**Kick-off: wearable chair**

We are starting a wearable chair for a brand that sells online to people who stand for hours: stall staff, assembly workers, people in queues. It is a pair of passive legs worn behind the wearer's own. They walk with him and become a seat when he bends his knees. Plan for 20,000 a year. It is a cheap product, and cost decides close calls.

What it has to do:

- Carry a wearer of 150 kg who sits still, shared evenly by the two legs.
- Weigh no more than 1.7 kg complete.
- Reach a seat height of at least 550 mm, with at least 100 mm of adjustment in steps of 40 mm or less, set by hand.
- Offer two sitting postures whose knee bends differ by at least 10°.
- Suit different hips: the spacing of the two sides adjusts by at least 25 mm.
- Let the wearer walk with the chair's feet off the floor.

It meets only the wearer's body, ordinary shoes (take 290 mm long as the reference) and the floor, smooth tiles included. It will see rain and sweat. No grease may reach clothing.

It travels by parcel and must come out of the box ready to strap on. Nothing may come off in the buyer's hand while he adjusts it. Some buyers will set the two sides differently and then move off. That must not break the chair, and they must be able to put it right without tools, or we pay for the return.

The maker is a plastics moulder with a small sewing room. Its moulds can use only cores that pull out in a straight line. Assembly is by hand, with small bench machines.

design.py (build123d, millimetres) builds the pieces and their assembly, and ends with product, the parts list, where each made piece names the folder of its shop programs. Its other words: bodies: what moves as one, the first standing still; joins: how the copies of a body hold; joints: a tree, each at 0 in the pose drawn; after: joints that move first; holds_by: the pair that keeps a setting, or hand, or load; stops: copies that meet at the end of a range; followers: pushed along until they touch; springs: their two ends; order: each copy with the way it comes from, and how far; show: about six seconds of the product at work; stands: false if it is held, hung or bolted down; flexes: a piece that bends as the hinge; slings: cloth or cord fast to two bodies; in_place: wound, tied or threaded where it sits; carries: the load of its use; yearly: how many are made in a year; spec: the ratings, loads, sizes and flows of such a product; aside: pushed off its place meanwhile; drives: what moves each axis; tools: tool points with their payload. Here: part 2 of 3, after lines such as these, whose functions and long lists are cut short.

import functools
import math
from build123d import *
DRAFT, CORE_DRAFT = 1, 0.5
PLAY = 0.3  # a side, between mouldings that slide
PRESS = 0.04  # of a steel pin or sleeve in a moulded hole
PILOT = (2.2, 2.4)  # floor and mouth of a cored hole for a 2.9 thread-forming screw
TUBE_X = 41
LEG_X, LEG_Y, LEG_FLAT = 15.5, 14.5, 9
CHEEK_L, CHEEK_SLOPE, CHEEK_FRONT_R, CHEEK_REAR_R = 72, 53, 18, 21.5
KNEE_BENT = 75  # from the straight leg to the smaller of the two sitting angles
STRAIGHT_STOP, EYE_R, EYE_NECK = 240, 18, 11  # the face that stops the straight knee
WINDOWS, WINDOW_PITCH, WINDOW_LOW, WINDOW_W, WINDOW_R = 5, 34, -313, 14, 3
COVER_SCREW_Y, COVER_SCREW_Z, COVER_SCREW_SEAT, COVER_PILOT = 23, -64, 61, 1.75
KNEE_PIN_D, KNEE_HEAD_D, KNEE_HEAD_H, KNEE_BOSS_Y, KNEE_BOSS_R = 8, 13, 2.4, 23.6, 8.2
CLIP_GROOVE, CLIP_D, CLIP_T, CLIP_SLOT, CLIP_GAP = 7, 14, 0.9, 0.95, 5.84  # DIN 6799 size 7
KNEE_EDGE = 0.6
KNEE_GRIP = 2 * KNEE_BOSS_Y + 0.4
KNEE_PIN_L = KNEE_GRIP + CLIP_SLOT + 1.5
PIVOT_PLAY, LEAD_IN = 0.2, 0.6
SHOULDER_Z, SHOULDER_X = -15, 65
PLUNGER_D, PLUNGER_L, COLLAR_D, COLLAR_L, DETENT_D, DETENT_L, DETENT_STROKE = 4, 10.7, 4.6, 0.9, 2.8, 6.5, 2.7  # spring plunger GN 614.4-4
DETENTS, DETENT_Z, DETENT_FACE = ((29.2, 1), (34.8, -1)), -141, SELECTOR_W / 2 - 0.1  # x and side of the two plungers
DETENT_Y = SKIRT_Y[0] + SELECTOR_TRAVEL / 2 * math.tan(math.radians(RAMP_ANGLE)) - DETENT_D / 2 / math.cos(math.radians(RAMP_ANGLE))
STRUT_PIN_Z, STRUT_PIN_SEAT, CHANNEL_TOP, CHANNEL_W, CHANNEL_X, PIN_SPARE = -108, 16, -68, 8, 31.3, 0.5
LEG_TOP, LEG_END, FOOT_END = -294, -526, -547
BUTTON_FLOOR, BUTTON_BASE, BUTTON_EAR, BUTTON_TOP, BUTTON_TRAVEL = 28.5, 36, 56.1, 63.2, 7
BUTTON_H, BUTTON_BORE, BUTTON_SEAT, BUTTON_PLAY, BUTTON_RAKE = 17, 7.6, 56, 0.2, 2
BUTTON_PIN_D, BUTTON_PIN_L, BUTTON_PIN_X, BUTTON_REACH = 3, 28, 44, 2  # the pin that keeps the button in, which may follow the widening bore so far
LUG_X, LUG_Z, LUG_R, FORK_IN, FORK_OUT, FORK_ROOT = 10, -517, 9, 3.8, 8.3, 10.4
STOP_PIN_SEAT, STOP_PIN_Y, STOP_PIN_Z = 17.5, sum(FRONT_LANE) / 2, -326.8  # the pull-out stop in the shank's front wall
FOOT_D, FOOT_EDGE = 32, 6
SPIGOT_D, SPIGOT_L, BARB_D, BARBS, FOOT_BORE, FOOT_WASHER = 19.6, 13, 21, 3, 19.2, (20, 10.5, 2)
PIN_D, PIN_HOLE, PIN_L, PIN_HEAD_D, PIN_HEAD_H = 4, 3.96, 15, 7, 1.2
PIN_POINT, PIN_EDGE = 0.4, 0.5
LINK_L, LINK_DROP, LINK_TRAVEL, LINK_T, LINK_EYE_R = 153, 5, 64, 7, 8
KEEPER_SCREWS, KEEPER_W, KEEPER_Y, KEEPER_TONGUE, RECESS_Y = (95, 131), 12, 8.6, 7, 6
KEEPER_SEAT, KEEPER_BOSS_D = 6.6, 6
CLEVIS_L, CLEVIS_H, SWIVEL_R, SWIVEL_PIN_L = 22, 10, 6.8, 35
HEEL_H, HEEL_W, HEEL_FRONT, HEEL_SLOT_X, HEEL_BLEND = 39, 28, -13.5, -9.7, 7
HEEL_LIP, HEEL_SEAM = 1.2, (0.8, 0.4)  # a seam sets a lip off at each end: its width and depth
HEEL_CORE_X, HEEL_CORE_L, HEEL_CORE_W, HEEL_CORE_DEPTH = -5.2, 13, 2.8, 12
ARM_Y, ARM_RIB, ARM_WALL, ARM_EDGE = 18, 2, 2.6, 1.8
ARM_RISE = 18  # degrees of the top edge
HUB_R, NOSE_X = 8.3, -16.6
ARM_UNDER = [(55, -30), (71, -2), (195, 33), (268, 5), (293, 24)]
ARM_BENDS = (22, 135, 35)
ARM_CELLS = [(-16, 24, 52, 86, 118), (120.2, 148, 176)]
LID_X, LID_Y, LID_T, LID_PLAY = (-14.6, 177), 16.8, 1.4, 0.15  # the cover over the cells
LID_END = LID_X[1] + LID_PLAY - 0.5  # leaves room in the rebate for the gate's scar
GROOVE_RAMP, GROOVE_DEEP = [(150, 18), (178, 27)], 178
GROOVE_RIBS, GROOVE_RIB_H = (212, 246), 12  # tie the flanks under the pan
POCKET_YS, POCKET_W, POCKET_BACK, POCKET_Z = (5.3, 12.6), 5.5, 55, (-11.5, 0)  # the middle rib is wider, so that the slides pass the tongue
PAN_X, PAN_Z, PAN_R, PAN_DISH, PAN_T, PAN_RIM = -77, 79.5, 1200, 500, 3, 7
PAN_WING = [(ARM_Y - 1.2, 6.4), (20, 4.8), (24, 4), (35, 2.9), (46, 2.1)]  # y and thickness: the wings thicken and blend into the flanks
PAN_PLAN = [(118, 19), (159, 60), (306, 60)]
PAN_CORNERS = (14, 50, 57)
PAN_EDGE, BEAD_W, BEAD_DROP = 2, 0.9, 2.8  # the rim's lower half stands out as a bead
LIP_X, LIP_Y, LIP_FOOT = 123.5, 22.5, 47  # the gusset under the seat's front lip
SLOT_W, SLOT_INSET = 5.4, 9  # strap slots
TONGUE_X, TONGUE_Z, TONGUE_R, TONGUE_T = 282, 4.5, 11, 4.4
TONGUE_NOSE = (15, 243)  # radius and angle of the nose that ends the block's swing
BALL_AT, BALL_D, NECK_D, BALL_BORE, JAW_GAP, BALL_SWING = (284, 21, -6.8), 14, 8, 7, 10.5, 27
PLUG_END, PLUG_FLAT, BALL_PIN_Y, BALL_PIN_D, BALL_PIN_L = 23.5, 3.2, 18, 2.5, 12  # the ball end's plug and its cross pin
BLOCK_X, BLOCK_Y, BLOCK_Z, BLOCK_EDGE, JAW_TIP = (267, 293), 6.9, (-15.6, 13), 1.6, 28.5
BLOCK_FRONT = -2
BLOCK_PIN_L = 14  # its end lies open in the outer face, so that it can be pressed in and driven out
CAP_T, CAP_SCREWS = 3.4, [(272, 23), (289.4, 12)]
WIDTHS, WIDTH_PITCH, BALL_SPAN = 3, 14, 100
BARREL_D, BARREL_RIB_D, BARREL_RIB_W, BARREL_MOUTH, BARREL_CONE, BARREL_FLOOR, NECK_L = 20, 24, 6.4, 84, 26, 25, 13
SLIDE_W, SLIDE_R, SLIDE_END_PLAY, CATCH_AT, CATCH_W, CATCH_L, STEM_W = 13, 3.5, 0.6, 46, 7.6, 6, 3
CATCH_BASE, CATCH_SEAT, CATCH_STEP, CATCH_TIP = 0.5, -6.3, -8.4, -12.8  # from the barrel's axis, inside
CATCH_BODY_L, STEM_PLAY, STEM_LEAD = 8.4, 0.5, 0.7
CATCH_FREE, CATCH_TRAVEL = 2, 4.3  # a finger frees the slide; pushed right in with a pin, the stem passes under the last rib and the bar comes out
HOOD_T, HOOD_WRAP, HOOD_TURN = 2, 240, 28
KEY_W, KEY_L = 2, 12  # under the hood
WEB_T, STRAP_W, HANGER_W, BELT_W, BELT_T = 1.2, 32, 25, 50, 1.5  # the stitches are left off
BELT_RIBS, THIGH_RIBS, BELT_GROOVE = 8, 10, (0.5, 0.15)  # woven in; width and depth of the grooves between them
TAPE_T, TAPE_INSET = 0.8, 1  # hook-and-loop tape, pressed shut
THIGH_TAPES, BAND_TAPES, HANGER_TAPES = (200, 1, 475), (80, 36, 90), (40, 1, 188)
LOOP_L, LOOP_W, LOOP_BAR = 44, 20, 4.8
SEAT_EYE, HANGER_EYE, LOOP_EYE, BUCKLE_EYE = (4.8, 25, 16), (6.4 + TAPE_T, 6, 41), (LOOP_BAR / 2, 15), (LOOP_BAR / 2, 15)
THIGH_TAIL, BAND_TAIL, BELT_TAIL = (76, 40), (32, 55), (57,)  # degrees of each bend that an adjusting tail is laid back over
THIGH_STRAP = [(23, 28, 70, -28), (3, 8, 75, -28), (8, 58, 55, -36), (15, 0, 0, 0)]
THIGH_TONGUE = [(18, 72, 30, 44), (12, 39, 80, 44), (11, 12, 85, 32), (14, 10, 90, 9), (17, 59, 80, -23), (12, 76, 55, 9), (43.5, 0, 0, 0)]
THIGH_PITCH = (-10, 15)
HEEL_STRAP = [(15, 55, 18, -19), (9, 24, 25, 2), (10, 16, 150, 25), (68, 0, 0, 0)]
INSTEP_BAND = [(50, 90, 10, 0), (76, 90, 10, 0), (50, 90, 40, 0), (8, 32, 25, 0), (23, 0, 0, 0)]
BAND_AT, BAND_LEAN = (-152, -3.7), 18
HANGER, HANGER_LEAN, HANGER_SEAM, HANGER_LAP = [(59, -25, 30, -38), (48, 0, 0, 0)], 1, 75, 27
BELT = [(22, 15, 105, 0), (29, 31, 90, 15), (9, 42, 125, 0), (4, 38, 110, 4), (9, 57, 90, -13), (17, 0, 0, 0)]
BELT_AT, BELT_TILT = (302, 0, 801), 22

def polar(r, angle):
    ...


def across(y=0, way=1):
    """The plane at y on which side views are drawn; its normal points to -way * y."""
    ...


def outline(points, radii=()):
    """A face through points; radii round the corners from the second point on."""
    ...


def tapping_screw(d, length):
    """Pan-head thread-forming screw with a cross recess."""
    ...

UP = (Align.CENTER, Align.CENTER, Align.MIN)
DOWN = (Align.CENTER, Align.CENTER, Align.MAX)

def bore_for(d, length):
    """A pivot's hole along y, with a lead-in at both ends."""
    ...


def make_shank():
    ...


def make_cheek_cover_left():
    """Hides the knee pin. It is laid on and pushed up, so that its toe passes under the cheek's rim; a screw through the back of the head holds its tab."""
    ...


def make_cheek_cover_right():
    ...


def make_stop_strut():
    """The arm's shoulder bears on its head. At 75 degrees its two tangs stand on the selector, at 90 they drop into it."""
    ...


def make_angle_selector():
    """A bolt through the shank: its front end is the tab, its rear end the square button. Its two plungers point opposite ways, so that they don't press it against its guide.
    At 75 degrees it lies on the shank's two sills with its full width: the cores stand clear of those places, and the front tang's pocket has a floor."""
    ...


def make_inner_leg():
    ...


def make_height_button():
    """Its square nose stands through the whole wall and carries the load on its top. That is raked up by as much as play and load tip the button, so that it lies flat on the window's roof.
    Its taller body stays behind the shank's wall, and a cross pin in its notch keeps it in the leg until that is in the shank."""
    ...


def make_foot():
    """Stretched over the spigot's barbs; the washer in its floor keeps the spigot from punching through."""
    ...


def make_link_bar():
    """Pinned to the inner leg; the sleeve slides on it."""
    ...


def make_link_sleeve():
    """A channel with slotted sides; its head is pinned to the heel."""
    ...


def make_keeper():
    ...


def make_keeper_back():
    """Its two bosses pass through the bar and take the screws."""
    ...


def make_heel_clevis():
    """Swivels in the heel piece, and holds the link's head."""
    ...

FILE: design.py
@functools.cache
def make_heel_piece():
    """The heel strap runs through its slot; two knuckles hold the clevis."""
    back = -SWIVEL_R + 1.2
    with BuildPart() as p:
        with BuildSketch(Plane.XZ):
            with Locations(((HEEL_FRONT + back) / 2, 0)):
                RectangleRounded(back - HEEL_FRONT, HEEL_H, 2)
        extrude(amount=HEEL_W / 2, both=True, taper=CORE_DRAFT)
        fillet([e for k in (0, -1) for e in p.faces().sort_by(Axis.Y)[k].edges()], 1.2)
        with BuildSketch(Plane.XY) as knuckle:
            Circle(SWIVEL_R - 0.3)
            half = [(back - 1, HEEL_W / 2 - 0.6), (back + 0.8, SWIVEL_R + 0.9), polar(SWIVEL_R - 0.3, 75)]
            add(outline([*half, *[(x, -y) for x, y in half[::-1]]], (HEEL_BLEND, 0, 0, HEEL_BLEND)))
        extrude(amount=HEEL_H / 2, both=True)
        with BuildSketch(Plane.XZ):
            Rectangle(40, HEEL_H - 0.1)
        extrude(amount=HEEL_W / 2 + 1, both=True, taper=DRAFT, mode=Mode.INTERSECT)
        with BuildSketch(Plane.XZ):
            with Locations((3, 0)):
                Rectangle(2 * (SWIVEL_R + 3.2), CLEVIS_H + 0.4)
            with Locations((HEEL_SLOT_X, 0)):
                RectangleRounded(WEB_T + 0.5, STRAP_W + 1.5, 0.5)
        extrude(amount=HEEL_W / 2 + 1, both=True, taper=-CORE_DRAFT, mode=Mode.SUBTRACT)
        Cylinder(PIN_HOLE / 2, HEEL_H, mode=Mode.SUBTRACT)
        for way in (1, -1):
            with BuildSketch(Plane.XY.offset(way * HEEL_H / 2)):
                with Locations((HEEL_CORE_X, 0)):
                    SlotOverall(HEEL_CORE_L, HEEL_CORE_W, rotation=90)
            extrude(amount=-way * HEEL_CORE_DEPTH, taper=DRAFT, mode=Mode.SUBTRACT)
            with BuildSketch(Plane.XY.offset(way * (HEEL_H / 2 - HEEL_LIP))):
                Rectangle(2 * (HEEL_SEAM[1] - back), HEEL_W + 2)
                add(Face(knuckle.face().outer_wire().offset_2d(-HEEL_SEAM[1])), mode=Mode.SUBTRACT)
            extrude(amount=-way * HEEL_SEAM[0], mode=Mode.SUBTRACT)
    return p.part


def arm_top(x):
    """Height of the beam's top edge, which leaves the eye on a tangent."""
    return EYE_R / math.cos(math.radians(ARM_RISE)) + x * math.tan(math.radians(ARM_RISE))


def pan_z(x, y=0):
    """Height of the seat's top face."""
    r = PAN_R + PAN_DISH - math.sqrt(PAN_DISH ** 2 - y ** 2)
    return PAN_Z - PAN_R + math.sqrt(r ** 2 - (x - PAN_X) ** 2)


@functools.cache
def pan_hollow(reach=90):
    """All that lies under the pan, which is thickest beside the beam and thins toward its edges."""
    spot = lambda y, depth: (y, PAN_R + PAN_DISH - math.sqrt((PAN_DISH + depth) ** 2 - y ** 2))
    wing, thin = [spot(*p) for p in PAN_WING], PAN_WING[-1][1]
    centre = Vector(PAN_X, 0, PAN_Z - PAN_R)
    with BuildPart(mode=Mode.PRIVATE) as p:
        with BuildSketch(Plane(centre, x_dir=(0, 1, 0), z_dir=(1, 0, 0))):
            with BuildLine():
                inner = PAN_WING[0][0] - 0.2
                ThreePointArc(*[spot(y, PAN_T) for y in (-inner, 0, inner)])
                for way in (1, -1):
                    side = lambda *points: [(way * y, r) for y, r in points]
                    Line(*side(spot(inner, PAN_T), wing[0]))
                    ThreePointArc(*side(*wing[:3]))
                    ThreePointArc(*side(*wing[2:]))
                    ThreePointArc(*side(wing[-1], spot(reach - 20, thin), spot(reach, thin)))
                Polyline(spot(reach, thin), (reach, PAN_R - 160), (-reach, PAN_R - 160), spot(-reach, thin))
            make_face()
        revolve(axis=Axis(centre, (0, 1, 0)), revolution_arc=22)
    return p.part


@functools.cache
def under_pan(depth, reach=90):
    """All that lies more than depth under the seat's top face, which is arched lengthwise and dished across."""
    top = lambda y: PAN_R + PAN_DISH - math.sqrt((PAN_DISH + depth) ** 2 - y ** 2)
    centre = Vector(PAN_X, 0, PAN_Z - PAN_R)
    with BuildPart(mode=Mode.PRIVATE) as p:
        with BuildSketch(Plane(centre, x_dir=(0, 1, 0), z_dir=(1, 0, 0))):
            with BuildLine():
                ThreePointArc(*[(y, top(y)) for y in (-reach, 0, reach)])
                Polyline((reach, top(reach)), (reach, PAN_R - 160), (-reach, PAN_R - 160), (-reach, top(reach)))
            make_face()
        revolve(axis=Axis(centre, (0, 1, 0)), revolution_arc=22)
    return p.part


def pan_plan(inset=0):
    points = [*[(x, -y) for x, y in PAN_PLAN], *PAN_PLAN[::-1]]
    face = outline([(PAN_PLAN[0][0], 0), *points], (*PAN_CORNERS, *PAN_CORNERS[::-1]))
    return Face(face.outer_wire().offset_2d(-inset)) if inset else face


# The slanted front edges of the seat carry the thigh straps, its rear edge the hanger
THIGH_SLOT = (Vector(PAN_PLAN[0]) + Vector(PAN_PLAN[1])) / 2 + Vector(polar(SLOT_INSET, -45))
HANGER_SLOT_X = PAN_PLAN[2][0] - SLOT_INSET


def lid_side(depth, play=0):
    """Side view of all that lies above a line depth under the cover's face: round the eye, up the beam, over the seat's lip and along the pan."""
    (x0, x1), r, lip = (LID_X[0] - play, LID_X[1] + play), EYE_R - depth, PAN_PLAN[0][0] - 1 + depth
    start = math.degrees(math.acos(x0 / r))
    beam_z, seat_z = arm_top(lip) - depth / math.cos(math.radians(ARM_RISE)), lambda x: pan_z(x, LID_Y * (not depth)) - depth
    with BuildSketch(mode=Mode.PRIVATE) as s:
        with BuildLine():
            arc = CenterArc((0, 0), r, start, 90 + ARM_RISE - start)
            Polyline(arc @ 1, (lip, beam_z), (lip + 0.1, seat_z(lip + 0.1)))
            pan = ThreePointArc(*[(x, seat_z(x)) for x in (lip + 0.1, (lip + x1) / 2, x1)])
            Polyline(pan @ 1, (x1, 80), (x0, 80), arc @ 0)
        make_face()
        fillet(s.vertices().sort_by_distance((lip, seat_z(lip), 0))[0], 2.5 - depth)
    face = s.face()
    return face if face.normal_at().Z > 0 else -face


def make_seat_cover():
    """Closes the beam's cells under the thigh and in the seat. It lies flush in a rebate and is welded ultrasonically to flanks and ribs; its energy directors are drawn as melted."""
    with BuildPart() as p:
        with BuildSketch(Plane.XZ):
            add(lid_side(LID_T))
            add(lid_side(0, 0.1), mode=Mode.SUBTRACT)
        extrude(amount=LID_Y, both=True)
        split(bisect_by=Plane.YZ.offset(LID_END), keep=Keep.BOTTOM)
    return p.part


@functools.cache
def make_seat_arm():
    """A curved beam from the knee's eye to the seat pan. Its web lies below at the front, where it is ribbed from above and covered, and on top at the rear."""
    taper = math.tan(math.radians(CORE_DRAFT))
    tangent = polar(EYE_R, 90 + ARM_RISE)
    nose = STRAIGHT_STOP - KNEE_BENT
    lip = PAN_PLAN[0][0] + 2

    def wedge(half_y):
        with BuildSketch(Plane.YZ, mode=Mode.PRIVATE) as s:
            add(outline([(way * (half_y + z * taper), z) for way, z in ((1, -60), (1, 80), (-1, 80), (-1, -60))]))
        return Plane.YZ * s.sketch_local

    with BuildPart(mode=Mode.PRIVATE) as beam:
        with BuildSketch(Plane.XZ):
            add(outline([*ARM_UNDER, (ARM_UNDER[-1][0], 70), (lip, 70), (lip, arm_top(lip)), tangent, (0, 0), (4.6, -6.8), (10, SHOULDER_Z)], ARM_BENDS))
            Circle(HUB_R)
            add(outline([(-HUB_R, 0), (-HUB_R - 0.05, 4), (0, 0)]))
            with BuildLine():
                arc = CenterArc((0, 0), EYE_R, 90 + ARM_RISE, nose - 90 - ARM_RISE)
                Polyline(arc @ 1, (0, 0), arc @ 0)
            make_face()
            with Locations((NOSE_X - 5, 0)):
                Rectangle(10, 30, mode=Mode.SUBTRACT)
        extrude(amount=ARM_Y + 2, both=True)
        extrude(wedge(ARM_Y), amount=320, both=True, mode=Mode.INTERSECT)
        fillet([e for e in beam.edges() if abs(e.center().Y) > ARM_Y - 1 and ARM_UNDER[0][0] < e.center().X < ARM_UNDER[-1][0] - 1 and e.center().Z < 30], ARM_EDGE)
        with BuildPart():
            with BuildSketch(Plane.XY.offset(70)):
                with Locations((LIP_X, 0)):
                    Rectangle(ARM_RIB + 0.8, 60)
            extrude(amount=LIP_FOOT - 71, taper=CORE_DRAFT)
            with BuildSketch(Plane.YZ):
                add(outline([(way * y, z) for way in (1, -1) for y, z in ((ARM_Y, LIP_FOOT), (LIP_Y, LIP_FOOT + 8), (LIP_Y + 0.3, 70))[::way]]))
            extrude(amount=LIP_X + 5, mode=Mode.INTERSECT)
        with BuildPart(mode=Mode.SUBTRACT):
            with Locations((lip - 1, 0, 0)):
                Box(200, 60, 200, align=(Align.MIN, Align.CENTER, Align.CENTER))
            add(under_pan(PAN_T / 2), mode=Mode.SUBTRACT)
    with BuildPart(mode=Mode.PRIVATE) as pan:
        for inset, drop, edge in ((BEAD_W, 0, PAN_EDGE), (0, BEAD_DROP, BEAD_W / 2)):
            with BuildPart() as tier:
                with BuildSketch(Plane.XY.offset(5)):
                    add(pan_plan(inset - 0.4))
                extrude(amount=70, taper=DRAFT)
                add(under_pan(drop), mode=Mode.INTERSECT)
                fillet(tier.faces().sort_by(Axis.Z)[-1].edges(), edge)
        add(under_pan(PAN_RIM), mode=Mode.SUBTRACT)
        with BuildPart(mode=Mode.SUBTRACT):
            with BuildSketch(Plane.XY.offset(5)):
                add(pan_plan(ARM_WALL - 0.4))
            extrude(amount=70, taper=DRAFT)
            add(pan_hollow(), mode=Mode.INTERSECT)
    lane_y, lane_w = (ARM_Y - ARM_WALL + ARM_RIB / 2) / 2, ARM_Y - ARM_WALL - ARM_RIB / 2
    floor = [(x, z + ARM_WALL) for x, z in (ARM_UNDER[1], (GROOVE_RAMP[0][0], GROOVE_RAMP[0][1] + 2.5))]
    with BuildPart(mode=Mode.PRIVATE) as cells:
        for x0, x1 in [cell for ribs in ARM_CELLS for cell in zip(ribs, ribs[1:])]:
            with BuildSketch(Plane.XY.offset(66)):
                with Locations(*[((x0 + x1) / 2, way * (lane_y + 0.45)) for way in (1, -1)]):
                    RectangleRounded(x1 - x0 - 1.2, lane_w + 0.6, 1.5)
            extrude(amount=-81, taper=CORE_DRAFT)
        with BuildSketch(Plane.XZ):
            low, pocket = SHOULDER_Z + 4, POCKET_Z[1] + ARM_WALL
            add(outline([(-13.6, 7), (-5, 4.6), (7.3, 0), (7.4, -6), (11.5, low), (POCKET_BACK - 2.6, low), (POCKET_BACK - 2.4, pocket), (floor[0][0] + 8, pocket), floor[1],
                         (GROOVE_RAMP[1][0], GROOVE_RAMP[1][1] + ARM_WALL + 0.5), (GROOVE_RAMP[1][0], 70), (-14.6, 70)]))
            Circle(KNEE_PIN_D / 2 + 3.2, mode=Mode.SUBTRACT)
        extrude(amount=ARM_Y, both=True, mode=Mode.INTERSECT)
    with BuildPart(mode=Mode.PRIVATE) as grooves:
        with BuildSketch(Plane.XY):
            with Locations(*[(215, way * (lane_y + 0.1)) for way in (1, -1)]):
                Rectangle(162, lane_w + 0.4)
        extrude(amount=60, taper=CORE_DRAFT)
        with BuildSketch(Plane.XZ):
            add(outline([*GROOVE_RAMP, (GROOVE_DEEP + 0.3, 60), (300, 60), (300, 0), (GROOVE_RAMP[0][0], 0)]))
            for x in GROOVE_RIBS:
                foot = pan_z(x) - GROOVE_RIB_H
                add(outline([(x - 0.9, foot), (x + 0.9, foot), (x + 1.3, 61), (x - 1.3, 61)]), mode=Mode.SUBTRACT)
        extrude(amount=ARM_Y, both=True, mode=Mode.INTERSECT)
    with BuildPart() as p:
        add(beam.part)
        add(grooves.part, mode=Mode.SUBTRACT)
        add(pan.part)
        add(cells.part, mode=Mode.SUBTRACT)
        with BuildSketch(Plane.XZ):
            add(lid_side(LID_T, LID_PLAY))
        extrude(amount=LID_Y + LID_PLAY, both=True, mode=Mode.SUBTRACT)
        # the shoulder: a flat between two skirts, and four pockets over it
        with BuildSketch(Plane.XY.offset(SHOULDER_Z)):
            with Locations((SHOULDER_X / 2 + 6, 0)):
                Rectangle(SHOULDER_X, 2 * (LEG_Y + 0.6))
        extrude(amount=-20, taper=-CORE_DRAFT, mode=Mode.SUBTRACT)
        add(shoulder_pockets(), mode=Mode.SUBTRACT)
        with Locations((POCKET_BACK + 1, 0, SHOULDER_Z)):
            Cone(1.4, 1.1, 14, align=UP, mode=Mode.SUBTRACT)
        # the round tongue on which the coupling block swings
        with BuildPart():
            with BuildSketch(Plane.XZ):
                with Locations((TONGUE_X, TONGUE_Z)):
                    Circle(TONGUE_R)
                    add(outline([polar(TONGUE_R - 0.1, 200), polar(*TONGUE_NOSE), polar(TONGUE_R - 0.1, 285), (0, 0)]))
                add(outline([(TONGUE_X + way * (TONGUE_R + (z - TONGUE_Z) * taper), z) for way, z in ((1, TONGUE_Z), (1, 40), (-1, 40), (-1, TONGUE_Z))]))
            extrude(amount=TONGUE_T, both=True)
            extrude(wedge(TONGUE_T / 2 - 0.1), amount=320, both=True, mode=Mode.INTERSECT)
            add(under_pan(PAN_T / 2 + 0.2), mode=Mode.INTERSECT)
        with Locations((TONGUE_X, 0, TONGUE_Z)):
            add(bore_for(PIN_D + PIVOT_PLAY, TONGUE_T + 0.2), mode=Mode.SUBTRACT)
        with BuildSketch(Plane.XY.offset(70)):
            for way in (1, -1):
                with Locations((THIGH_SLOT.X, way * THIGH_SLOT.Y)):
                    RectangleRounded(STRAP_W + 3.5, SLOT_W, 2.2, rotation=way * 45)
            with Locations((HANGER_SLOT_X, 0)):
                RectangleRounded(SLOT_W + 1, HANGER_W + 4, 1.5)
        extrude(amount=-60, mode=Mode.SUBTRACT)
        add(bore_for(KNEE_PIN_D + PIVOT_PLAY, 2 * ARM_Y), mode=Mode.SUBTRACT)
    return p.part


@functools.cache
def shoulder_pockets():
    with BuildPart(mode=Mode.PRIVATE) as p:
        with BuildSketch(Plane.YZ.offset(POCKET_BACK)):
            with Locations(*[(way * y, sum(POCKET_Z) / 2) for y in POCKET_YS for way in (1, -1)]):
                Rectangle(POCKET_W, POCKET_Z[1] - POCKET_Z[0])
        extrude(amount=35, taper=-CORE_DRAFT)
    return p.part


def ball_seat():
    """The ball's room between the jaws, with a funnel in which its neck swings."""
    swing = math.radians(BALL_SWING)
    flare = lambda y: (y * math.tan(swing) + (NECK_D / 2 + 0.05) / math.cos(swing), y)
    with BuildPart(mode=Mode.PRIVATE) as p:
        with BuildSketch():
            add(outline([(0, 1), flare(1), flare(BALL_D), (0, BALL_D)]))
        revolve(axis=Axis.Y)
        Sphere(BALL_D / 2 + 0.1, rotation=(90, 0, 0))
    return p.part


@functools.cache
def coupling_block():
    """The left one: two walls that straddle the seat's tongue, and the lower jaw of the ball's socket."""
    (x0, x1), (z0, z1) = BLOCK_X, BLOCK_Z
    jaw = BALL_AT[2] - JAW_GAP / 2
    with BuildPart(mode=Mode.PRIVATE) as p:
        with BuildSketch(Plane.XY.offset(z0)):
            add(outline([(x0, 0), (x0, -BLOCK_Y - 0.3), (x1, -BLOCK_Y - 0.3), (x1, JAW_TIP), (x0, JAW_TIP)], (2, 2, 7, 4)))
        extrude(amount=z1 - z0, taper=CORE_DRAFT)
        fillet(p.faces().sort_by(Axis.Z)[0].edges(), BLOCK_EDGE)
        with BuildSketch(Plane.XZ):
            add(outline([(x1 + 0.5, z0 - 1), (x1 + 0.5, z1 - 0.2), (x0 - 0.5, z1 - 0.2), (x0 - 0.5, z0 - 1)], (9, 4)))
        extrude(amount=JAW_TIP + 1, both=True, mode=Mode.INTERSECT)
        with BuildSketch(Plane.YZ):
            add(outline([(BLOCK_Y - 0.1, z1), (BLOCK_Y + 0.2, jaw), (JAW_TIP + 1, jaw), (JAW_TIP + 1, z1)], (BLOCK_EDGE,)))
        extrude(amount=x1 + 1, mode=Mode.SUBTRACT)
        for x, y in CAP_SCREWS:  # two bosses, each tied to the wall
            with Locations((x, y, jaw)):
                Cone(3.4, 3.2, JAW_GAP, align=UP)
            with BuildSketch(Plane.XY.offset(jaw)):
                with Locations((x, (BLOCK_Y + y) / 2 - 0.5)):
                    Rectangle(2.4, y - BLOCK_Y + 1)
            extrude(amount=JAW_GAP, taper=DRAFT)
            with Locations((x, y, jaw + JAW_GAP)):
                Cone(PILOT[0] / 2, PILOT[1] / 2, JAW_GAP + 0.5, align=DOWN, mode=Mode.SUBTRACT)
        for front, floor in ((x0 + 2.4, jaw), (x0 - 2, BLOCK_FRONT)):
            with BuildPart(mode=Mode.SUBTRACT) as slot:
                with BuildSketch(Plane.XY.offset(floor)):
                    with Locations((front + 20, 0)):
                        Rectangle(40, TONGUE_T + 0.4 + 2 * (floor - jaw) * math.tan(math.radians(CORE_DRAFT)))
                extrude(amount=z1 - floor + 1, taper=-CORE_DRAFT)
                if floor == jaw:
                    fillet(slot.faces().sort_by(Axis.Z)[0].edges().filter_by(Axis.X), BLOCK_EDGE)
        with Locations(across(-BLOCK_Y - 0.3, -1)):
            with Locations((TONGUE_X, -TONGUE_Z)):
                Cylinder(PIN_HOLE / 2, BLOCK_PIN_L + 1, align=UP, mode=Mode.SUBTRACT)
                Cone(PIN_HOLE / 2 + LEAD_IN, PIN_HOLE / 2, LEAD_IN, align=UP, mode=Mode.SUBTRACT)
        with Locations(BALL_AT):
            add(ball_seat(), mode=Mode.SUBTRACT)
    return p.part


def make_coupling_block_left():
    with BuildPart() as p:
        add(coupling_block())
    return p.part


def make_coupling_block_right():
    with BuildPart() as p:
        add(coupling_block())
        mirror(about=Plane.XZ, mode=Mode.REPLACE)
    return p.part


def make_ball_cap_left():
    """The upper jaw. Its two screws stand on either side of the ball, which snaps in and out with the cap in place."""
    seat = BALL_AT[2] + JAW_GAP / 2
    with BuildPart() as p:
        with BuildSketch(Plane.XY.offset(seat)):
            (x0, x1), root = BLOCK_X, BLOCK_Y + 0.3
            add(outline([(BALL_AT[0], root), (x1, root), (x1, JAW_TIP), (x0, JAW_TIP), (x0, root)], (1, 7, 4, 1)))
        extrude(amount=CAP_T, taper=2)
        with Locations(*[(x, y, seat) for x, y in CAP_SCREWS]):
            Cylinder(1.6, CAP_T, align=UP, mode=Mode.SUBTRACT)
        with Locations(BALL_AT):
            add(ball_seat(), mode=Mode.SUBTRACT)
    return p.part


def make_ball_cap_right():
    with BuildPart() as p:
        add(make_ball_cap_left())
        mirror(about=Plane.XZ, mode=Mode.REPLACE)
    return p.part


def plug_flat():
    """What a ball end's plug and its socket lack of being round; it lines their cross holes up."""
    return Pos(0, NECK_L + 2, PLUG_FLAT) * Box(NECK_D, PLUG_END, NECK_D, align=(Align.CENTER, Align.MIN, Align.MIN), mode=Mode.PRIVATE)


@functools.cache
def plug_socket(way):
    """A bell-mouthed socket along way * y from the ball's centre; it grips the plug toward its floor."""
    r = NECK_D / 2
    with BuildPart(mode=Mode.PRIVATE) as p:
        with BuildSketch():
            add(outline([(r + 0.9, NECK_L), (r + 0.05, NECK_L + 1.2), (r - 0.05, PLUG_END), (0, PLUG_END), (0, NECK_L)], (1.5,)))
        revolve(axis=Axis.Y)
        add(plug_flat(), mode=Mode.SUBTRACT)
    return p.part if way > 0 else p.part.mirror(Plane.XZ)


def ball_core():
    with BuildPart(mode=Mode.PRIVATE) as p:
        with Locations(across(-BALL_D / 2, -1)):
            Cone(BALL_BORE / 2, BALL_BORE / 2 - 0.5, BALL_D / 2 + 2, align=UP)
    return p.part

@functools.cache
def make_ball_end():
    """Origin at the ball's centre, plug toward +y. Of 95 Shore A polyurethane, it is the coupling's overload release: past the end of its swing the solid neck bends,
    and about 130 N draw the hollow ball out between its jaws before any nylon is harmed. It is pushed back in by hand."""
    with BuildPart() as p:
        with BuildSketch() as half:
            Circle(BALL_D / 2)
            Rectangle(NECK_D, PLUG_END, align=(Align.CENTER, Align.MIN))
            fillet([v for v in half.vertices() if 1 < v.Y < NECK_L], 1)
            chamfer(half.vertices().group_by(Axis.Y)[-1], LEAD_IN)
            split(bisect_by=Plane.YZ)
        revolve(axis=Axis.Y)
        add([ball_core(), plug_flat()], mode=Mode.SUBTRACT)
        with Locations((0, BALL_PIN_Y, 0)):
            Cylinder((BALL_PIN_D - PRESS) / 2, BALL_D, mode=Mode.SUBTRACT)
    return p.part


CATCH_SHOULDER = -SLIDE_W / 2 - 0.15
CATCH_YS = [-CATCH_AT - k * WIDTH_PITCH for k in range(WIDTHS)]


@functools.cache
def barrel_bore():
    with BuildPart(mode=Mode.PRIVATE) as p:
        with BuildSketch(across(-BARREL_FLOOR)):
            RectangleRounded(SLIDE_W + 0.3, SLIDE_W + 0.3, SLIDE_R)
        extrude(amount=BARREL_MOUTH + 30, taper=-CORE_DRAFT)
        with BuildSketch(across(CATCH_YS[-1])):  # the stem's way in, under the last rib
            Rectangle(STEM_W + 2 * STEM_PLAY, -2 * (CATCH_TIP + CATCH_TRAVEL - PLAY))
            with Locations((0, 10)):
                Rectangle(20, 20, mode=Mode.SUBTRACT)
        extrude(amount=BARREL_MOUTH + CATCH_YS[-1] + 30, taper=-CORE_DRAFT)
    return p.part


@functools.cache
def make_coupling_barrel():
    """On the right ball end, origin at the ball's centre. The three windows between its ribs are the seat widths; the button's stem runs in the slot that links them."""
    with BuildPart() as p:
        with BuildSketch(Plane.XY):
            add(outline([(0, -NECK_L), (SLIDE_W / 2, -NECK_L), (BARREL_D / 2, -BARREL_CONE), (BARREL_D / 2, -BARREL_MOUTH + 1), (0, -BARREL_MOUTH + 1)], (0, 4)))
            with Locations(*[(BARREL_RIB_D / 4, -CATCH_AT + (0.5 - k) * WIDTH_PITCH) for k in range(WIDTHS + 1)]):
                Rectangle(BARREL_RIB_D / 2, BARREL_RIB_W)
        revolve(axis=Axis.Y)
        fillet([e for e in p.edges().filter_by(GeomType.CIRCLE) if abs(e.radius - BARREL_RIB_D / 2) < 0.01], 1.5)
        with Locations((0, CATCH_YS[1], BARREL_D / 2 + 0.2)):
            Box(KEY_W + 0.2, KEY_L + 0.3, BARREL_RIB_W, align=UP, mode=Mode.SUBTRACT)
        add(barrel_bore(), mode=Mode.SUBTRACT)
        add(plug_socket(-1), mode=Mode.SUBTRACT)
        with Locations(Pos(0, -BALL_PIN_Y, 0) * Rot(90, 0, 0)):
            add(bore_for(BALL_PIN_D - PRESS, SLIDE_W + 2.8), mode=Mode.SUBTRACT)
        with BuildSketch(Plane.XY.offset(-SLIDE_W / 2 + 1)) as gate:
            with Locations(*[(0, y) for y in CATCH_YS]):
                Rectangle(CATCH_W + 0.4, CATCH_L + PLAY)
            with Locations((0, CATCH_YS[1])):
                Rectangle(STEM_W + 2 * STEM_PLAY, CATCH_YS[0] - CATCH_YS[-1])
            chamfer([v for v in gate.vertices() if abs(v.X) < CATCH_W / 2], STEM_LEAD - 0.2)
        extrude(amount=-8, taper=-DRAFT, mode=Mode.SUBTRACT)
    return p.part


def make_barrel_hood():
    """Snaps over the barrel's ribs and keeps cloth out of them; a key in a notch of the middle ribs places it."""
    r, edge = BARREL_RIB_D / 2, -BARREL_RIB_D / 2 * math.sin(math.radians(HOOD_WRAP / 2 - 90))
    with BuildPart() as p:
        with BuildSketch(Plane.XZ):
            Circle(r + HOOD_T)
            Circle(r - 0.06, mode=Mode.SUBTRACT)
            with Locations(Rot(0, 0, HOOD_TURN) * Pos(0, edge - 10)):
                Rectangle(40, 20, mode=Mode.SUBTRACT)
        extrude(amount=WIDTHS * WIDTH_PITCH / 2 + 1, both=True, taper=0.8)
        with BuildSketch(Plane.XZ):
            with Locations((0, BARREL_D / 2 + 0.4)):
                Rectangle(KEY_W, r - BARREL_D / 2, align=(Align.CENTER, Align.MIN))
        extrude(amount=KEY_L / 2, both=True, taper=DRAFT)
    return p.part


@functools.cache
def make_coupling_bar():
    """On the left ball end, origin at the ball's centre; it slides in the barrel and carries the width button."""
    catch, end = BALL_SPAN - CATCH_AT, BALL_SPAN - BARREL_FLOOR - SLIDE_END_PLAY
    with BuildPart() as p:
        with BuildSketch(across(NECK_L, -1)):
            RectangleRounded(SLIDE_W, SLIDE_W, SLIDE_R)
        extrude(amount=end - NECK_L)
        chamfer([e for k in (0, -1) for e in p.faces().sort_by(Axis.Y)[k].edges()], 0.6)
        add(plug_socket(1), mode=Mode.SUBTRACT)
        with Locations(Pos(0, BALL_PIN_Y, 0) * Rot(90, 0, 0)):
            add(bore_for(BALL_PIN_D - PRESS, SLIDE_W + 0.6), mode=Mode.SUBTRACT)
        for way in (1, -1):
            with BuildSketch(Plane.XY.offset(way * SLIDE_W / 2)):
                with Locations(*[(0, catch - 11.5 - 11.5 * k) for k in range(2)]):
                    Rectangle(7, 9.6)
                with Locations((0, catch + 12.4)):
                    Rectangle(7, 11.6)
            extrude(amount=-way * (SLIDE_W / 2 - 1), taper=DRAFT, mode=Mode.SUBTRACT)
        with BuildSketch(Plane.XY.offset(-SLIDE_W / 2)):
            with Locations((0, catch)):
                Rectangle(CATCH_W + 0.5, CATCH_BODY_L + 0.3)
        extrude(amount=SLIDE_W - 1.5, taper=CORE_DRAFT, mode=Mode.SUBTRACT)
    return p.part


def make_width_button():
    """Origin on the barrel's axis, stem down. Its wide step locks in a window; its shoulders stay behind the barrel's wall, and the stem's bevels lead it into the slot."""
    with BuildPart() as p:
        with BuildSketch(Plane.XY.offset(CATCH_SHOULDER)):
            Rectangle(CATCH_W + 0.25, CATCH_BODY_L)
        extrude(amount=CATCH_BASE - CATCH_SHOULDER, taper=CORE_DRAFT)
        with BuildSketch(Plane.XY.offset(CATCH_SHOULDER)):
            Rectangle(CATCH_W, CATCH_L)
        extrude(amount=CATCH_STEP - CATCH_SHOULDER, taper=CORE_DRAFT)
        with BuildSketch(Plane.XY.offset(CATCH_STEP)) as stem:
            Rectangle(STEM_W, CATCH_L - 0.1)
            chamfer(stem.vertices(), STEM_LEAD)
        extrude(amount=CATCH_TIP - CATCH_STEP, taper=CORE_DRAFT)
        fillet(p.faces().sort_by(Axis.Z)[0].edges(), 0.6)
        with Locations((0, 0, CATCH_BASE)):
            Cone(2.4, 2.5, CATCH_BASE - CATCH_SEAT, align=DOWN, mode=Mode.SUBTRACT)
    return p.part


def make_strap_loop():
    """A rectangular ring; its long bars lie along y."""
    with BuildPart() as p:
        with BuildLine() as ring:
            FilletPolyline(*[(a * (LOOP_W - LOOP_BAR) / 2, b * (LOOP_L - LOOP_BAR) / 2) for a, b in ((1, 1), (-1, 1), (-1, -1), (1, -1))], radius=LOOP_BAR / 2 + 0.8, close=True)
        with BuildSketch(Plane(ring.wire() @ 0, z_dir=ring.wire() % 0)):
            Circle(LOOP_BAR / 2)
        sweep()
    return p.part


def make_knee_pin():
    """Origin under the head, shank toward -z, with a groove for a DIN 6799 clip. Hardened and tempered as a class 8.8 bolt."""
    grip, end, r = KNEE_GRIP, KNEE_PIN_L, KNEE_PIN_D / 2
    with BuildPart() as p:
        with BuildSketch(Plane.XZ):
            add(outline([(0, KNEE_HEAD_H), (KNEE_HEAD_D / 2, KNEE_HEAD_H), (KNEE_HEAD_D / 2, 0), (r, 0), (r, -grip), (CLIP_GROOVE / 2, -grip), (CLIP_GROOVE / 2, -grip - CLIP_SLOT),
                         (r, -grip - CLIP_SLOT), (r, KNEE_EDGE - end), (r - KNEE_EDGE, -end), (0, -end)], (KNEE_EDGE,)))
        revolve(axis=Axis.Z)
    return p.part


def make_pin():
    """Pressed in. The knurl under its head stands 0.15 proud and bites into the first wall; it is drawn plain"""
    r = PIN_D / 2
    with BuildPart() as p:
        with BuildSketch(Plane.XZ):
            add(outline([(0, PIN_HEAD_H), (PIN_HEAD_D / 2, PIN_HEAD_H), (PIN_HEAD_D / 2, 0), (r, 0), (r, PIN_POINT - PIN_L), (r - PIN_POINT, -PIN_L), (0, -PIN_L)], (PIN_EDGE,)))
        revolve(axis=Axis.Z)
    return p.part


def ring(outer, inner, height):
    with BuildPart() as p:
        Cylinder(outer / 2, height, align=UP)
        Cylinder(inner / 2, height, align=UP, mode=Mode.SUBTRACT)
    return p.part


def make_clip():
    """DIN 6799 size 7, open toward -x."""
    with BuildPart() as p:
        add(ring(CLIP_D, CLIP_GROOVE, CLIP_T))
        with BuildSketch():
            half = CLIP_GAP / 2
            add(outline([(0, -half), (0, half), (-3, half), (-8, half + 1), (-8, -half - 1), (-3, -half)]))
        extrude(amount=CLIP_T, mode=Mode.SUBTRACT)
    return p.part


def grooved_pin(length):
    """ISO 8745. The ridges beside its grooves bite into the first wall; they are drawn plain"""
    with BuildPart() as p:
        Cylinder(PIN_D / 2, length, align=UP)
        chamfer(p.edges().filter_by(GeomType.CIRCLE), 0.4)
    return p.part


def spring_pin(d, length):
    """ISO 8752, drawn as squeezed into its hole; its slit is left off"""
    with BuildPart() as p:
        Cylinder(d / 2, length)
        chamfer(p.edges().filter_by(GeomType.CIRCLE), 0.1 * d)
        Cylinder(0.3 * d, length, mode=Mode.SUBTRACT)
    return p.part


def make_detent_case():
    """The sleeve of the spring plunger, origin on its face. It keeps its ball-nosed bolt captive, and the spring's thrust keeps its collar seated."""
    with BuildPart() as p:
        Cylinder(PLUNGER_D / 2, PLUNGER_L, align=DOWN)
        Cylinder(COLLAR_D / 2, COLLAR_L, align=DOWN)
        Cylinder(DETENT_D / 2 + 0.05, DETENT_L + 0.2, align=DOWN, mode=Mode.SUBTRACT)
    return p.part


def make_detent_ball():
    """Origin at the centre of its ball nose."""
    with BuildPart() as p:
        Sphere(DETENT_D / 2)
        Cylinder(DETENT_D / 2, DETENT_L - DETENT_D / 2, align=DOWN)
    return p.part


# A strap is a straight length of webbing, given as rows of (straight run, bend in degrees, inner radius, skew of the bend's line).
# It starts at its plane's origin, runs along x, and a positive bend turns toward z.
def moved(plane, along=0, up=0):
    return Plane(plane.from_local_coords((along, 0, up)), x_dir=plane.x_dir, z_dir=plane.z_dir)


def bent(plane, angle, radius, skew, t):
    """The strap's middle plane after a bend."""
    line = plane.y_dir.rotate(Axis((0, 0, 0), plane.z_dir), -skew)
    reach = math.copysign(radius + t / 2, angle)
    axis = Axis(plane.origin + plane.z_dir * reach, -line)
    turn = Axis((0, 0, 0), -line)
    origin = axis.position + (plane.origin - axis.position).rotate(turn, angle) + line * reach * math.radians(angle) * math.tan(math.radians(skew))
    return Plane(origin, x_dir=plane.x_dir.rotate(turn, angle), z_dir=plane.z_dir.rotate(turn, angle))


def strap_end(plane, rows, t=WEB_T):
    for run, angle, radius, skew in rows:
        plane = bent(moved(plane, run), angle, radius, skew, t) if angle else moved(plane, run)
    return plane


def bend_length(angle, radius, skew, t):
    return math.radians(abs(angle)) * (radius + t / 2) / math.cos(math.radians(skew))


def strap_length(rows, t):
    return sum(run + bend_length(*bend, t) for run, *bend in rows)


def stretch(rows, start, end, t):
    """The rows of a strap between two lengths from its start."""
    within = lambda at, length: max(min(end, at + length) - max(start, at), 0)
    kept = []
    for k, (run, angle, radius, skew) in enumerate(rows):
        at, arc = strap_length(rows[:k], t), bend_length(angle, radius, skew, t)
        straight, bend = within(at, run), within(at + run, arc)
        if bend > 0.01:
            kept.append((straight, angle * bend / arc, radius, skew))
        elif straight:
            kept.append((straight, 0, 0, 0))
    return kept


def layer(width, low, high):
    return [(-width / 2, low), (width / 2, low), (width / 2, high), (-width / 2, high)]


def strap(plane, rows, profile, t):
    """A profile, in (across, z), led along the middle of a strap of thickness t."""
    def section(at, skew):
        lean = math.tan(math.radians(skew))
        return Face(Wire.make_polygon([at.from_local_coords((y * lean, y, z)) for y, z in profile]))

    last = section(plane, 0)
    with BuildPart(mode=Mode.PRIVATE) as p:
        for run, angle, radius, skew in rows:
            if run:
                plane = moved(plane, run)
                loft([last, section(plane, skew)], ruled=True)
            if not angle:
                continue
            if skew:
                steps = 3 + round(abs(angle) / 15)
                loft([section(bent(plane, angle * k / steps, radius, skew, t) if k else plane, skew) for k in range(steps + 1)])
            else:
                way = math.copysign(1, angle)
                revolve(section(plane, 0), Axis(plane.from_local_coords((0, 0, way * (radius + t / 2))), -way * plane.y_dir), abs(angle))
            plane = bent(plane, angle, radius, skew, t)
            last = section(plane, skew)
    return p.part


SEAM_GAP, TAPE_GAP, EYE_BEND = 0.1, 2 * TAPE_T, 3


def eye(radius, slope, t=WEB_T, gap=SEAM_GAP):
    """A strap turned round a bar and laid back on itself: the run of its slanted sides, and how far from the bar's centre the two layers meet."""
    a, big, small = math.radians(slope), radius + t / 2, EYE_BEND + t / 2
    run = (big * math.cos(a) - small * (1 - math.cos(a)) - (t + gap) / 2) / math.sin(a)
    return run, run * math.cos(a) + (big + small) * math.sin(a)


def eye_rows(lead, radius, slope, way, t, gap):
    run = eye(radius, slope, t, gap)[0]
    return [(lead, -way * slope, EYE_BEND, 0), (run, way * (180 + 2 * slope), radius, 0), (run, -way * slope, EYE_BEND, 0)]


def from_eye(radius, slope, tail, way, t=WEB_T, gap=SEAM_GAP):
    """Start plane and first rows of a strap that leaves a bar at the origin along x; its tail lies on the side way * z."""
    start = Plane((eye(radius, slope, t, gap)[1] + tail, 0, way * (t + gap) / 2), x_dir=(-1, 0, 0), z_dir=(0, 0, -1))
    return start, eye_rows(tail, radius, slope, way, t, gap)


def into_eye(rows, radius, slope, tail, way, t=WEB_T, gap=SEAM_GAP, follows=()):
    """A strap's rows with an eye at their end; its tail lies back on the side way * z, over so many degrees of the last bends."""
    back = [(run, -angle, r - way * (t + gap), -skew) for angle, (run, *_), (_, _, r, skew) in zip(follows, rows[::-1], rows[-2::-1])]
    return [*rows[:-1], *eye_rows(rows[-1][0], radius, slope, way, t, gap), *back, (tail, 0, 0, 0)]


def last_turn(rows):
    return max(k for k, row in enumerate(rows) if abs(row[1]) > 180)


def eye_centre(plane, rows, t=WEB_T):
    """Where the bar in a strap's last eye lies."""
    k = last_turn(rows)
    run, angle, radius, _ = rows[k]
    centre = moved(strap_end(plane, rows[:k], t), run, math.copysign(radius + t / 2, angle))
    lead = strap_end(plane, rows[:k - 1], t)
    return Plane(centre.origin, x_dir=lead.x_dir, z_dir=lead.z_dir)


SIDES = (-1, 1)
LEAN, YAW, ROLL = 23.5, 4.5, 2
BLOCK_SWING = (0, 20)
LINK_ANGLE, LINK_OUT, TOE_OUT = (48.5, 46), (0, 13), (33, 12)


def placed():
    """The frames of both legs and their coupling blocks: the balls lie BALL_SPAN apart and the feet on the floor."""
    tilt = math.acos(math.cos(math.radians(LEAN)) * math.cos(math.radians(ROLL)))
    legs, swings, balls = [], [], []
    for side, swing in zip(SIDES, BLOCK_SWING):
        turn = Rot(0, 0, -side * YAW) * Rot(-side * ROLL, 0, 0) * Rot(0, -LEAN, 0)
        sole = (turn * Pos(TUBE_X, 0, FOOT_END + FOOT_EDGE)).position.Z - FOOT_EDGE - (FOOT_D / 2 - 0.2 - FOOT_EDGE) * math.sin(tilt)
        legs.append(Pos(0, 0, -sole) * turn)
        swings.append(Pos(TONGUE_X, 0, TONGUE_Z) * Rot(0, swing, 0) * Pos(-TONGUE_X, 0, -TONGUE_Z))
        balls.append((legs[-1] * swings[-1] * Pos(BALL_AT[0], -side * BALL_AT[1], BALL_AT[2])).position)
    gap = balls[1] - balls[0]
    spread = (math.sqrt(BALL_SPAN ** 2 - gap.X ** 2 - gap.Z ** 2) - gap.Y) / 2
    legs = [Pos(0, side * spread, 0) * leg for side, leg in zip(SIDES, legs)]
    return legs, [leg * swing for leg, swing in zip(legs, swings)], [ball + Vector(0, side * spread, 0) for side, ball in zip(SIDES, balls)]


LEGS, BLOCKS, BALLS = placed()
WIDTH_AXIS = (BALLS[1] - BALLS[0]).normalized()
COUPLING_X = WIDTH_AXIS.cross(Vector(0, 0, 1).rotate(Axis.Y, -LEAN / 2))
BAR, BARREL = (Plane(ball, x_dir=COUPLING_X, z_dir=COUPLING_X.cross(WIDTH_AXIS)).location for ball in BALLS)
LINKS = [leg * Pos(LUG_X, 0, LUG_Z) * Rot(0, 180 + angle, 0) for leg, angle in zip(LEGS, LINK_ANGLE)]
SLEEVES = [link * Pos(out, 0, 0) for link, out in zip(LINKS, LINK_OUT)]
CLEVISES = [sleeve * Pos(LINK_L, 0, LINK_DROP) * Rot(0, LEAN - 180 - angle, 0) * Pos(-CLEVIS_L, 0, 0) for sleeve, angle in zip(SLEEVES, LINK_ANGLE)]
HEELS = [clevis * Rot(0, 0, side * (YAW - toe)) for clevis, side, toe in zip(CLEVISES, SIDES, TOE_OUT)]


def flipped(rows):
    return [(run, angle, radius, -skew) for run, angle, radius, skew in rows]


def both_ways(half):
    """Start plane and rows of a strap that is symmetric about its middle, from the rows of one half."""
    back = strap_end(Plane((0, 0, 0), x_dir=(-1, 0, 0), z_dir=(0, 0, 1)), flipped(half[0]), half[1])
    rows = half[0]
    first = [(after[0], *bend[1:3], -bend[3]) for bend, after in zip(rows[-2::-1], rows[:0:-1])]
    return Plane(back.origin, x_dir=-back.x_dir, z_dir=back.z_dir), [*first, (2 * rows[0][0], *rows[0][1:]), *rows[1:]]


# Each strap as (start plane, rows, width, thickness). Short tails are bar-tacked; long ones are pulled tight and laid back on hook-and-loop tape.
def thigh_strap(way):
    start, rows = from_eye(*SEAT_EYE, 1)
    rows += into_eye(THIGH_STRAP, *LOOP_EYE, 12, 1)
    return start, rows if way < 0 else flipped(rows), STRAP_W, WEB_T


def thigh_tongue(way):
    start, rows = from_eye(*SEAT_EYE, -1)
    rows += into_eye(THIGH_TONGUE, LOOP_EYE[0] + TAPE_T, LOOP_EYE[1], 8, -1, gap=TAPE_GAP, follows=THIGH_TAIL)
    return start, rows if way < 0 else flipped(rows), STRAP_W, WEB_T


def hanger(way):
    """From the seam with its tongue up to the belt."""
    start = Plane((HANGER_SEAM, 0, -(WEB_T + TAPE_GAP) / 2 - WEB_T))
    return start, HANGER if way < 0 else flipped(HANGER), HANGER_W, WEB_T


def hanger_tongue():
    """Runs down round the seat's rear bar and up again on the wearer's side, where it is set to his height."""
    radius, slope, tail = HANGER_EYE
    start, rows = from_eye(radius, slope, HANGER_SEAM + HANGER_LAP - eye(radius, slope, gap=TAPE_GAP)[1], -1, gap=TAPE_GAP)
    return start, [*rows, (tail, 0, 0, 0)], HANGER_W, WEB_T


def instep_band():
    start, rows = from_eye(*LOOP_EYE, 12, 1)
    return start, rows + into_eye(INSTEP_BAND, *LOOP_EYE, 4, -1, gap=TAPE_GAP, follows=BAND_TAIL), STRAP_W, WEB_T


def heel_strap():
    return *both_ways((HEEL_STRAP, WEB_T)), STRAP_W, WEB_T


BELT_HALF = into_eye(BELT, *BUCKLE_EYE, 8, -1, BELT_T, follows=BELT_TAIL)


def waist_belt():
    return *both_ways((BELT_HALF, BELT_T)), BELT_W, BELT_T


def webbing(layout, ribs=1):
    start, rows, width, t = layout
    (groove, depth), (first, *rest) = BELT_GROOVE, layer(width, -t / 2, t / 2)
    grooves = [(width * (k / ribs - 0.5) + side * groove / 2, depth * (not side) - t / 2) for k in range(1, ribs) for side in (-1, 0, 1)]
    with BuildPart() as p:
        add(strap(start, rows, [first, *grooves, *rest], t))
    return p.part


def tape(layout, side, length, short=0):
    """A length of tape on the face side * z of a strap; it ends short of the strap's end."""
    start, rows, width, t = layout
    profile = layer(width - 2 * TAPE_INSET, *sorted((side * t / 2, side * (t / 2 + TAPE_T))))
    end = strap_length(rows, t) - short
    return strap(strap_end(start, stretch(rows, 0, end - length, t), t), stretch(rows, end - length, end, t), profile, t)


def tapes(layout, lengths):
    """The hook tape on a strap's tail and the longer loop tape before it, both sewn to the face that the last eye turns inward."""
    (hook, bare, loop), rows = lengths, layout[1]
    side = math.copysign(1, rows[last_turn(rows)][1])
    return tape(layout, side, hook), tape(layout, side, loop, hook + bare)


def make_thigh_strap_left():
    return webbing(thigh_strap(-1), THIGH_RIBS)


def make_thigh_strap_right():
    return webbing(thigh_strap(1), THIGH_RIBS)


def make_thigh_tongue_left():
    return webbing(thigh_tongue(-1))


def make_thigh_tongue_right():
    return webbing(thigh_tongue(1))


def make_hanger_left():
    return webbing(hanger(-1))


def make_hanger_right():
    return webbing(hanger(1))


def make_hanger_tongue():
    return webbing(hanger_tongue())


def make_instep_band():
    return webbing(instep_band())


def make_heel_strap():
    return webbing(heel_strap())


def make_waist_belt():
    return webbing(waist_belt(), BELT_RIBS)


BUCKLE_BAR = eye_centre(Plane.XY, BELT_HALF, BELT_T)


def make_buckle():
    """A side-release buckle for 50 mm webbing, shut."""
    span = BUCKLE_BAR.origin.X
    lip = span + eye(*BUCKLE_EYE, BELT_T)[1] + 1
    with BuildPart() as p:
        with BuildSketch():
            RectangleRounded(2 * lip + 6, BELT_W + 12, 2)
            with Locations((span + 6, 0), (-span - 6, 0)):
                Rectangle(30, BELT_W + 4, mode=Mode.SUBTRACT)
        extrude(amount=3, both=True)
        with Locations((span, 0), (-span, 0)):
            Cylinder(LOOP_BAR / 2, BELT_W + 6, rotation=(90, 0, 0))
        with Locations(*[(way * lip, 0, BELT_T + 1.5) for way in (1, -1)]):
            Cylinder(1.55, BELT_W + 8, rotation=(90, 0, 0))
        with BuildSketch():
            RectangleRounded(2 * span - 22, BELT_W + 10, 4)
            with Locations((0, BELT_W / 2 + 9), (0, -BELT_W / 2 - 9)):
                Circle(12, mode=Mode.SUBTRACT)
        extrude(amount=5, both=True, taper=8)
    return p.part


def strap_frame(origin, heading, pitch):
    return Pos(origin) * Rot(0, 0, heading) * Rot(0, -pitch, 0)


def loop_between(frame, first, second):
    """The ring whose bars lie in two eyes."""
    bar = (frame * Pos(0, 1, 0)).position - frame.position
    normal = (second - first).cross(bar)
    return Plane((first + second) / 2, x_dir=bar.cross(normal), z_dir=normal).location


def last_eye(frame, layout):
    return frame * eye_centre(layout[0], layout[1], layout[3]).location


THIGH_BAR = THIGH_SLOT - Vector(polar((SLOT_INSET + SLOT_W / 2) / 2, -45))
THIGH_BAR_Z = pan_z(THIGH_BAR.X, THIGH_BAR.Y) - PAN_RIM / 2
THIGH_STRAPS, THIGH_TONGUES = ([leg * strap_frame((THIGH_BAR.X, way * side * THIGH_BAR.Y, THIGH_BAR_Z), 180 - 45 * way * side, pitch) for leg, side in zip(LEGS, SIDES)]
                               for way, pitch in zip((1, -1), THIGH_PITCH))
THIGH_LOOPS = [loop_between(a := last_eye(first, thigh_strap(side)), a.position, last_eye(second, thigh_tongue(side)).position)
               for first, second, side in zip(THIGH_STRAPS, THIGH_TONGUES, SIDES)]
HANGER_BAR = (HANGER_SLOT_X + 6, 0, pan_z(HANGER_SLOT_X + 6) - PAN_RIM / 2)
HANGERS = [strap_frame((leg * Pos(HANGER_BAR)).position, 0, 90 - HANGER_LEAN) for leg in LEGS]
ACROSS_BACK = Plane((0, 0, 0), x_dir=(0, -1, 0), z_dir=(-1, 0, 0)).location
BELT_FRAME = Pos(BELT_AT) * Rot(0, BELT_TILT, 0) * ACROSS_BACK
BUCKLE = BELT_FRAME * Plane((0, BUCKLE_BAR.origin.Y, BUCKLE_BAR.origin.Z), x_dir=(1, 0, 0), z_dir=BUCKLE_BAR.y_dir.cross(Vector(-1, 0, 0))).location
HEEL_STRAPS = [heel * Pos(HEEL_SLOT_X, 0, 0) * ACROSS_BACK for heel in HEELS]
BAND_Y = strap_end(Plane.XY, HEEL_STRAP).origin.X - WEB_T - (WEB_T + SEAM_GAP) / 2
BANDS = [heel * Pos(BAND_AT[0], 0, BAND_AT[1]) * Rot(0, -BAND_LEAN, 0) * Plane((0, side * BAND_Y, 0), x_dir=(0, 0, -1), z_dir=(0, -side, 0)).location for heel, side in zip(HEELS, SIDES)]
SHOE_LOOPS = [loop_between(band, band.position, last_eye(band, instep_band()).position) for band in BANDS]

# Springs: (wire, outer diameter, active coils, free length, fitted length)
SPRINGS = {
    "Height spring": (0.8, 7, 13, 37, BUTTON_SEAT - BUTTON_FLOOR),
    "Strut spring": (0.7, 7.5, 14, 51, CHANNEL_TOP - STRUT_PIN_Z - PIN_D / 2),
    "Width spring": (0.5, 4.5, 8, 14.8, SLIDE_W / 2 - 1.5 - CATCH_SEAT),
}


def spring(name):
    wire, outer, _, _, fitted = SPRINGS[name]
    return ring(outer, outer - 2 * wire, fitted)


def make_height_spring():
    return spring("Height spring")


def make_strut_spring():
    return spring("Strut spring")


def make_width_spring():
    return spring("Width spring")


TO_X, TO_Y, TO_MINUS_X, TO_MINUS_Y = Rot(0, 90, 0), Rot(-90, 0, 0), Rot(0, -90, 0), Rot(90, 0, 0)  # each turns a piece's z that way
HEIGHT_SPRING_AT = Pos(BUTTON_FLOOR, 0, WINDOW_LOW) * TO_X
STRUT_SPRING_AT = Pos(CHANNEL_X - CHANNEL_W / 2, 0, STRUT_PIN_Z + PIN_D / 2)
BALL_ENDS = [BAR, BARREL * Rot(0, 0, 180)]
WIDTH_BUTTON = BAR * Pos(0, BALL_SPAN - CATCH_AT, 0)
WIDTH_SPRING_AT = WIDTH_BUTTON * Pos(0, 0, SLIDE_W / 2 - 1.5) * Rot(180, 0, 0)

if __name__ == "__main__":
    shank, seat_arm, inner_leg, strut, selector = make_shank(), make_seat_arm(), make_inner_leg(), make_stop_strut(), make_angle_selector()
    cover_left, cover_right, knee_pin, clip = make_cheek_cover_left(), make_cheek_cover_right(), make_knee_pin(), make_clip()
    button, foot, link_pin, ball = make_height_button(), make_foot(), make_pin(), make_detent_ball()
    bar, sleeve, keeper_front, keeper_back = make_link_bar(), make_link_sleeve(), make_keeper(), make_keeper_back()
    clevis, heel_piece, loop, heel_webbing, band = make_heel_clevis(), make_heel_piece(), make_strap_loop(), make_heel_strap(), make_instep_band()
    seat_cover, foot_washer = make_seat_cover(), ring(*FOOT_WASHER)
    cover_screw, keeper_screw, cap_screw = tapping_screw(2.2, 13), tapping_screw(2.9, 13), tapping_screw(2.9, 13)
    swivel_pin, block_pin, button_pin = grooved_pin(SWIVEL_PIN_L), spring_pin(PIN_D, BLOCK_PIN_L), spring_pin(BUTTON_PIN_D, BUTTON_PIN_L)
    height_spring, strut_spring, detent_case = make_height_spring(), make_strut_spring(), make_detent_case()
    ball_end, ball_pin = make_ball_end(), spring_pin(BALL_PIN_D, BALL_PIN_L)
    (left_hook, left_loop), (right_hook, right_loop) = (tapes(thigh_tongue(side), THIGH_TAPES) for side in SIDES)
    (band_hook, band_loop), (hanger_hook, hanger_loop), tongue = tapes(instep_band(), BAND_TAPES), tapes(hanger_tongue(), HANGER_TAPES), make_hanger_tongue()
    assembly = Compound(children=[
        *[leg * shank for leg in LEGS],  # Shank
        *[leg * seat_arm for leg in LEGS],  # Seat arm
        *[leg * seat_cover for leg in LEGS],  # Seat cover
        *[leg * cover_left for leg in LEGS],  # Cheek cover left
        *[leg * cover_right for leg in LEGS],  # Cheek cover right
        *[leg * Pos(COVER_SCREW_SEAT, way * COVER_SCREW_Y, COVER_SCREW_Z) * TO_X * cover_screw for leg in LEGS for way in SIDES],  # Cover screw
        *[leg * Pos(0, -KNEE_BOSS_Y, 0) * TO_MINUS_Y * knee_pin for leg in LEGS],  # Knee pin
        *[leg * Pos(0, KNEE_GRIP - KNEE_BOSS_Y + (CLIP_SLOT - CLIP_T) / 2, 0) * Rot(0, CHEEK_SLOPE, 0) * TO_Y * clip for leg in LEGS],  # Knee clip
        *[leg * strut for leg in LEGS],  # Stop strut
        *[leg * STRUT_SPRING_AT * strut_spring for leg in LEGS],  # Strut spring
        *[leg * Pos(STRUT_PIN_SEAT, 0, STRUT_PIN_Z) * TO_MINUS_X * link_pin for leg in LEGS],  # Pin
        *[leg * selector for leg in LEGS],  # Angle selector
        *[leg * Pos(x, way * DETENT_FACE, DETENT_Z) * Rot(-90 * way, 0, 0) * detent_case for leg in LEGS for x, way in DETENTS],  # Detent case
        *[leg * Pos(x, way * DETENT_Y, DETENT_Z) * Rot(-90 * way, 0, 0) * ball for leg in LEGS for x, way in DETENTS],  # Detent ball
        *[leg * inner_leg for leg in LEGS],  # Inner leg
        *[leg * Pos(0, 0, WINDOW_LOW) * button for leg in LEGS],  # Height button
        *[leg * HEIGHT_SPRING_AT * height_spring for leg in LEGS],  # Height spring
        *[leg * Pos(BUTTON_PIN_X, 0, WINDOW_LOW + BUTTON_H / 2) * TO_Y * button_pin for leg in LEGS],  # Button pin
        *[leg * Pos(TUBE_X, 0, LEG_END) * foot for leg in LEGS],  # Foot
        *[leg * Pos(TUBE_X, 0, LEG_END - SPIGOT_L - FOOT_WASHER[2]) * foot_washer for leg in LEGS],  # Foot washer
        *[leg * Pos(LUG_X, FORK_OUT, LUG_Z) * TO_Y * link_pin for leg in LEGS],  # Pin
        *[link * bar for link in LINKS],  # Link bar
        *[link * keeper_front for link in LINKS],  # Keeper
        *[link * keeper_back for link in LINKS],  # Keeper back
        *[link * Pos(x, -KEEPER_SEAT, 0) * TO_MINUS_Y * keeper_screw for link in LINKS for x in KEEPER_SCREWS],  # Keeper screw
        *[place * sleeve for place in SLEEVES],  # Link sleeve
        *[place * clevis for place in CLEVISES],  # Heel clevis
        *[place * Pos(CLEVIS_L, FORK_OUT, 0) * TO_Y * link_pin for place in CLEVISES],  # Pin
        *[leg * Pos(STOP_PIN_SEAT, STOP_PIN_Y, STOP_PIN_Z) * TO_MINUS_X * link_pin for leg in LEGS],  # Pin
        *[heel * heel_piece for heel in HEELS],  # Heel piece
        *[heel * Pos(0, 0, -SWIVEL_PIN_L / 2) * swivel_pin for heel in HEELS],  # Swivel pin
        *[place * heel_webbing for place in HEEL_STRAPS],  # Heel strap
        *[place * band for place in BANDS],  # Instep band
        *[place * band_hook for place in BANDS],  # Instep hook tape
        *[place * band_loop for place in BANDS],  # Instep loop tape
        *[place * loop for place in SHOE_LOOPS + THIGH_LOOPS],  # Strap loop
        THIGH_STRAPS[0] * make_thigh_strap_left(),  # Thigh strap left-1
        THIGH_STRAPS[1] * make_thigh_strap_right(),  # Thigh strap right-1
        THIGH_TONGUES[0] * make_thigh_tongue_left(),  # Thigh tongue left-1
        THIGH_TONGUES[1] * make_thigh_tongue_right(),  # Thigh tongue right-1
        THIGH_TONGUES[0] * left_hook,  # Thigh hook tape left-1
        THIGH_TONGUES[0] * left_loop,  # Thigh loop tape left-1
        THIGH_TONGUES[1] * right_hook,  # Thigh hook tape right-1
        THIGH_TONGUES[1] * right_loop,  # Thigh loop tape right-1
        BLOCKS[0] * make_coupling_block_left(),  # Coupling block left-1

        BLOCKS[1] * make_coupling_block_right(),  # Coupling block right-1
        BLOCKS[0] * make_ball_cap_left(),  # Ball cap left-1
        BLOCKS[1] * make_ball_cap_right(),  # Ball cap right-1
        *[block * Pos(x, -side * y, BALL_AT[2] + JAW_GAP / 2 + CAP_T) * cap_screw for block, side in zip(BLOCKS, SIDES) for x, y in CAP_SCREWS],  # Cap screw
        *[block * Pos(TONGUE_X, 0, TONGUE_Z) * TO_Y * block_pin for block in BLOCKS],  # Block pin
        BAR * make_coupling_bar(),  # Coupling bar-1
        WIDTH_BUTTON * make_width_button(),  # Width button-1
        WIDTH_SPRING_AT * make_width_spring(),  # Width spring-1
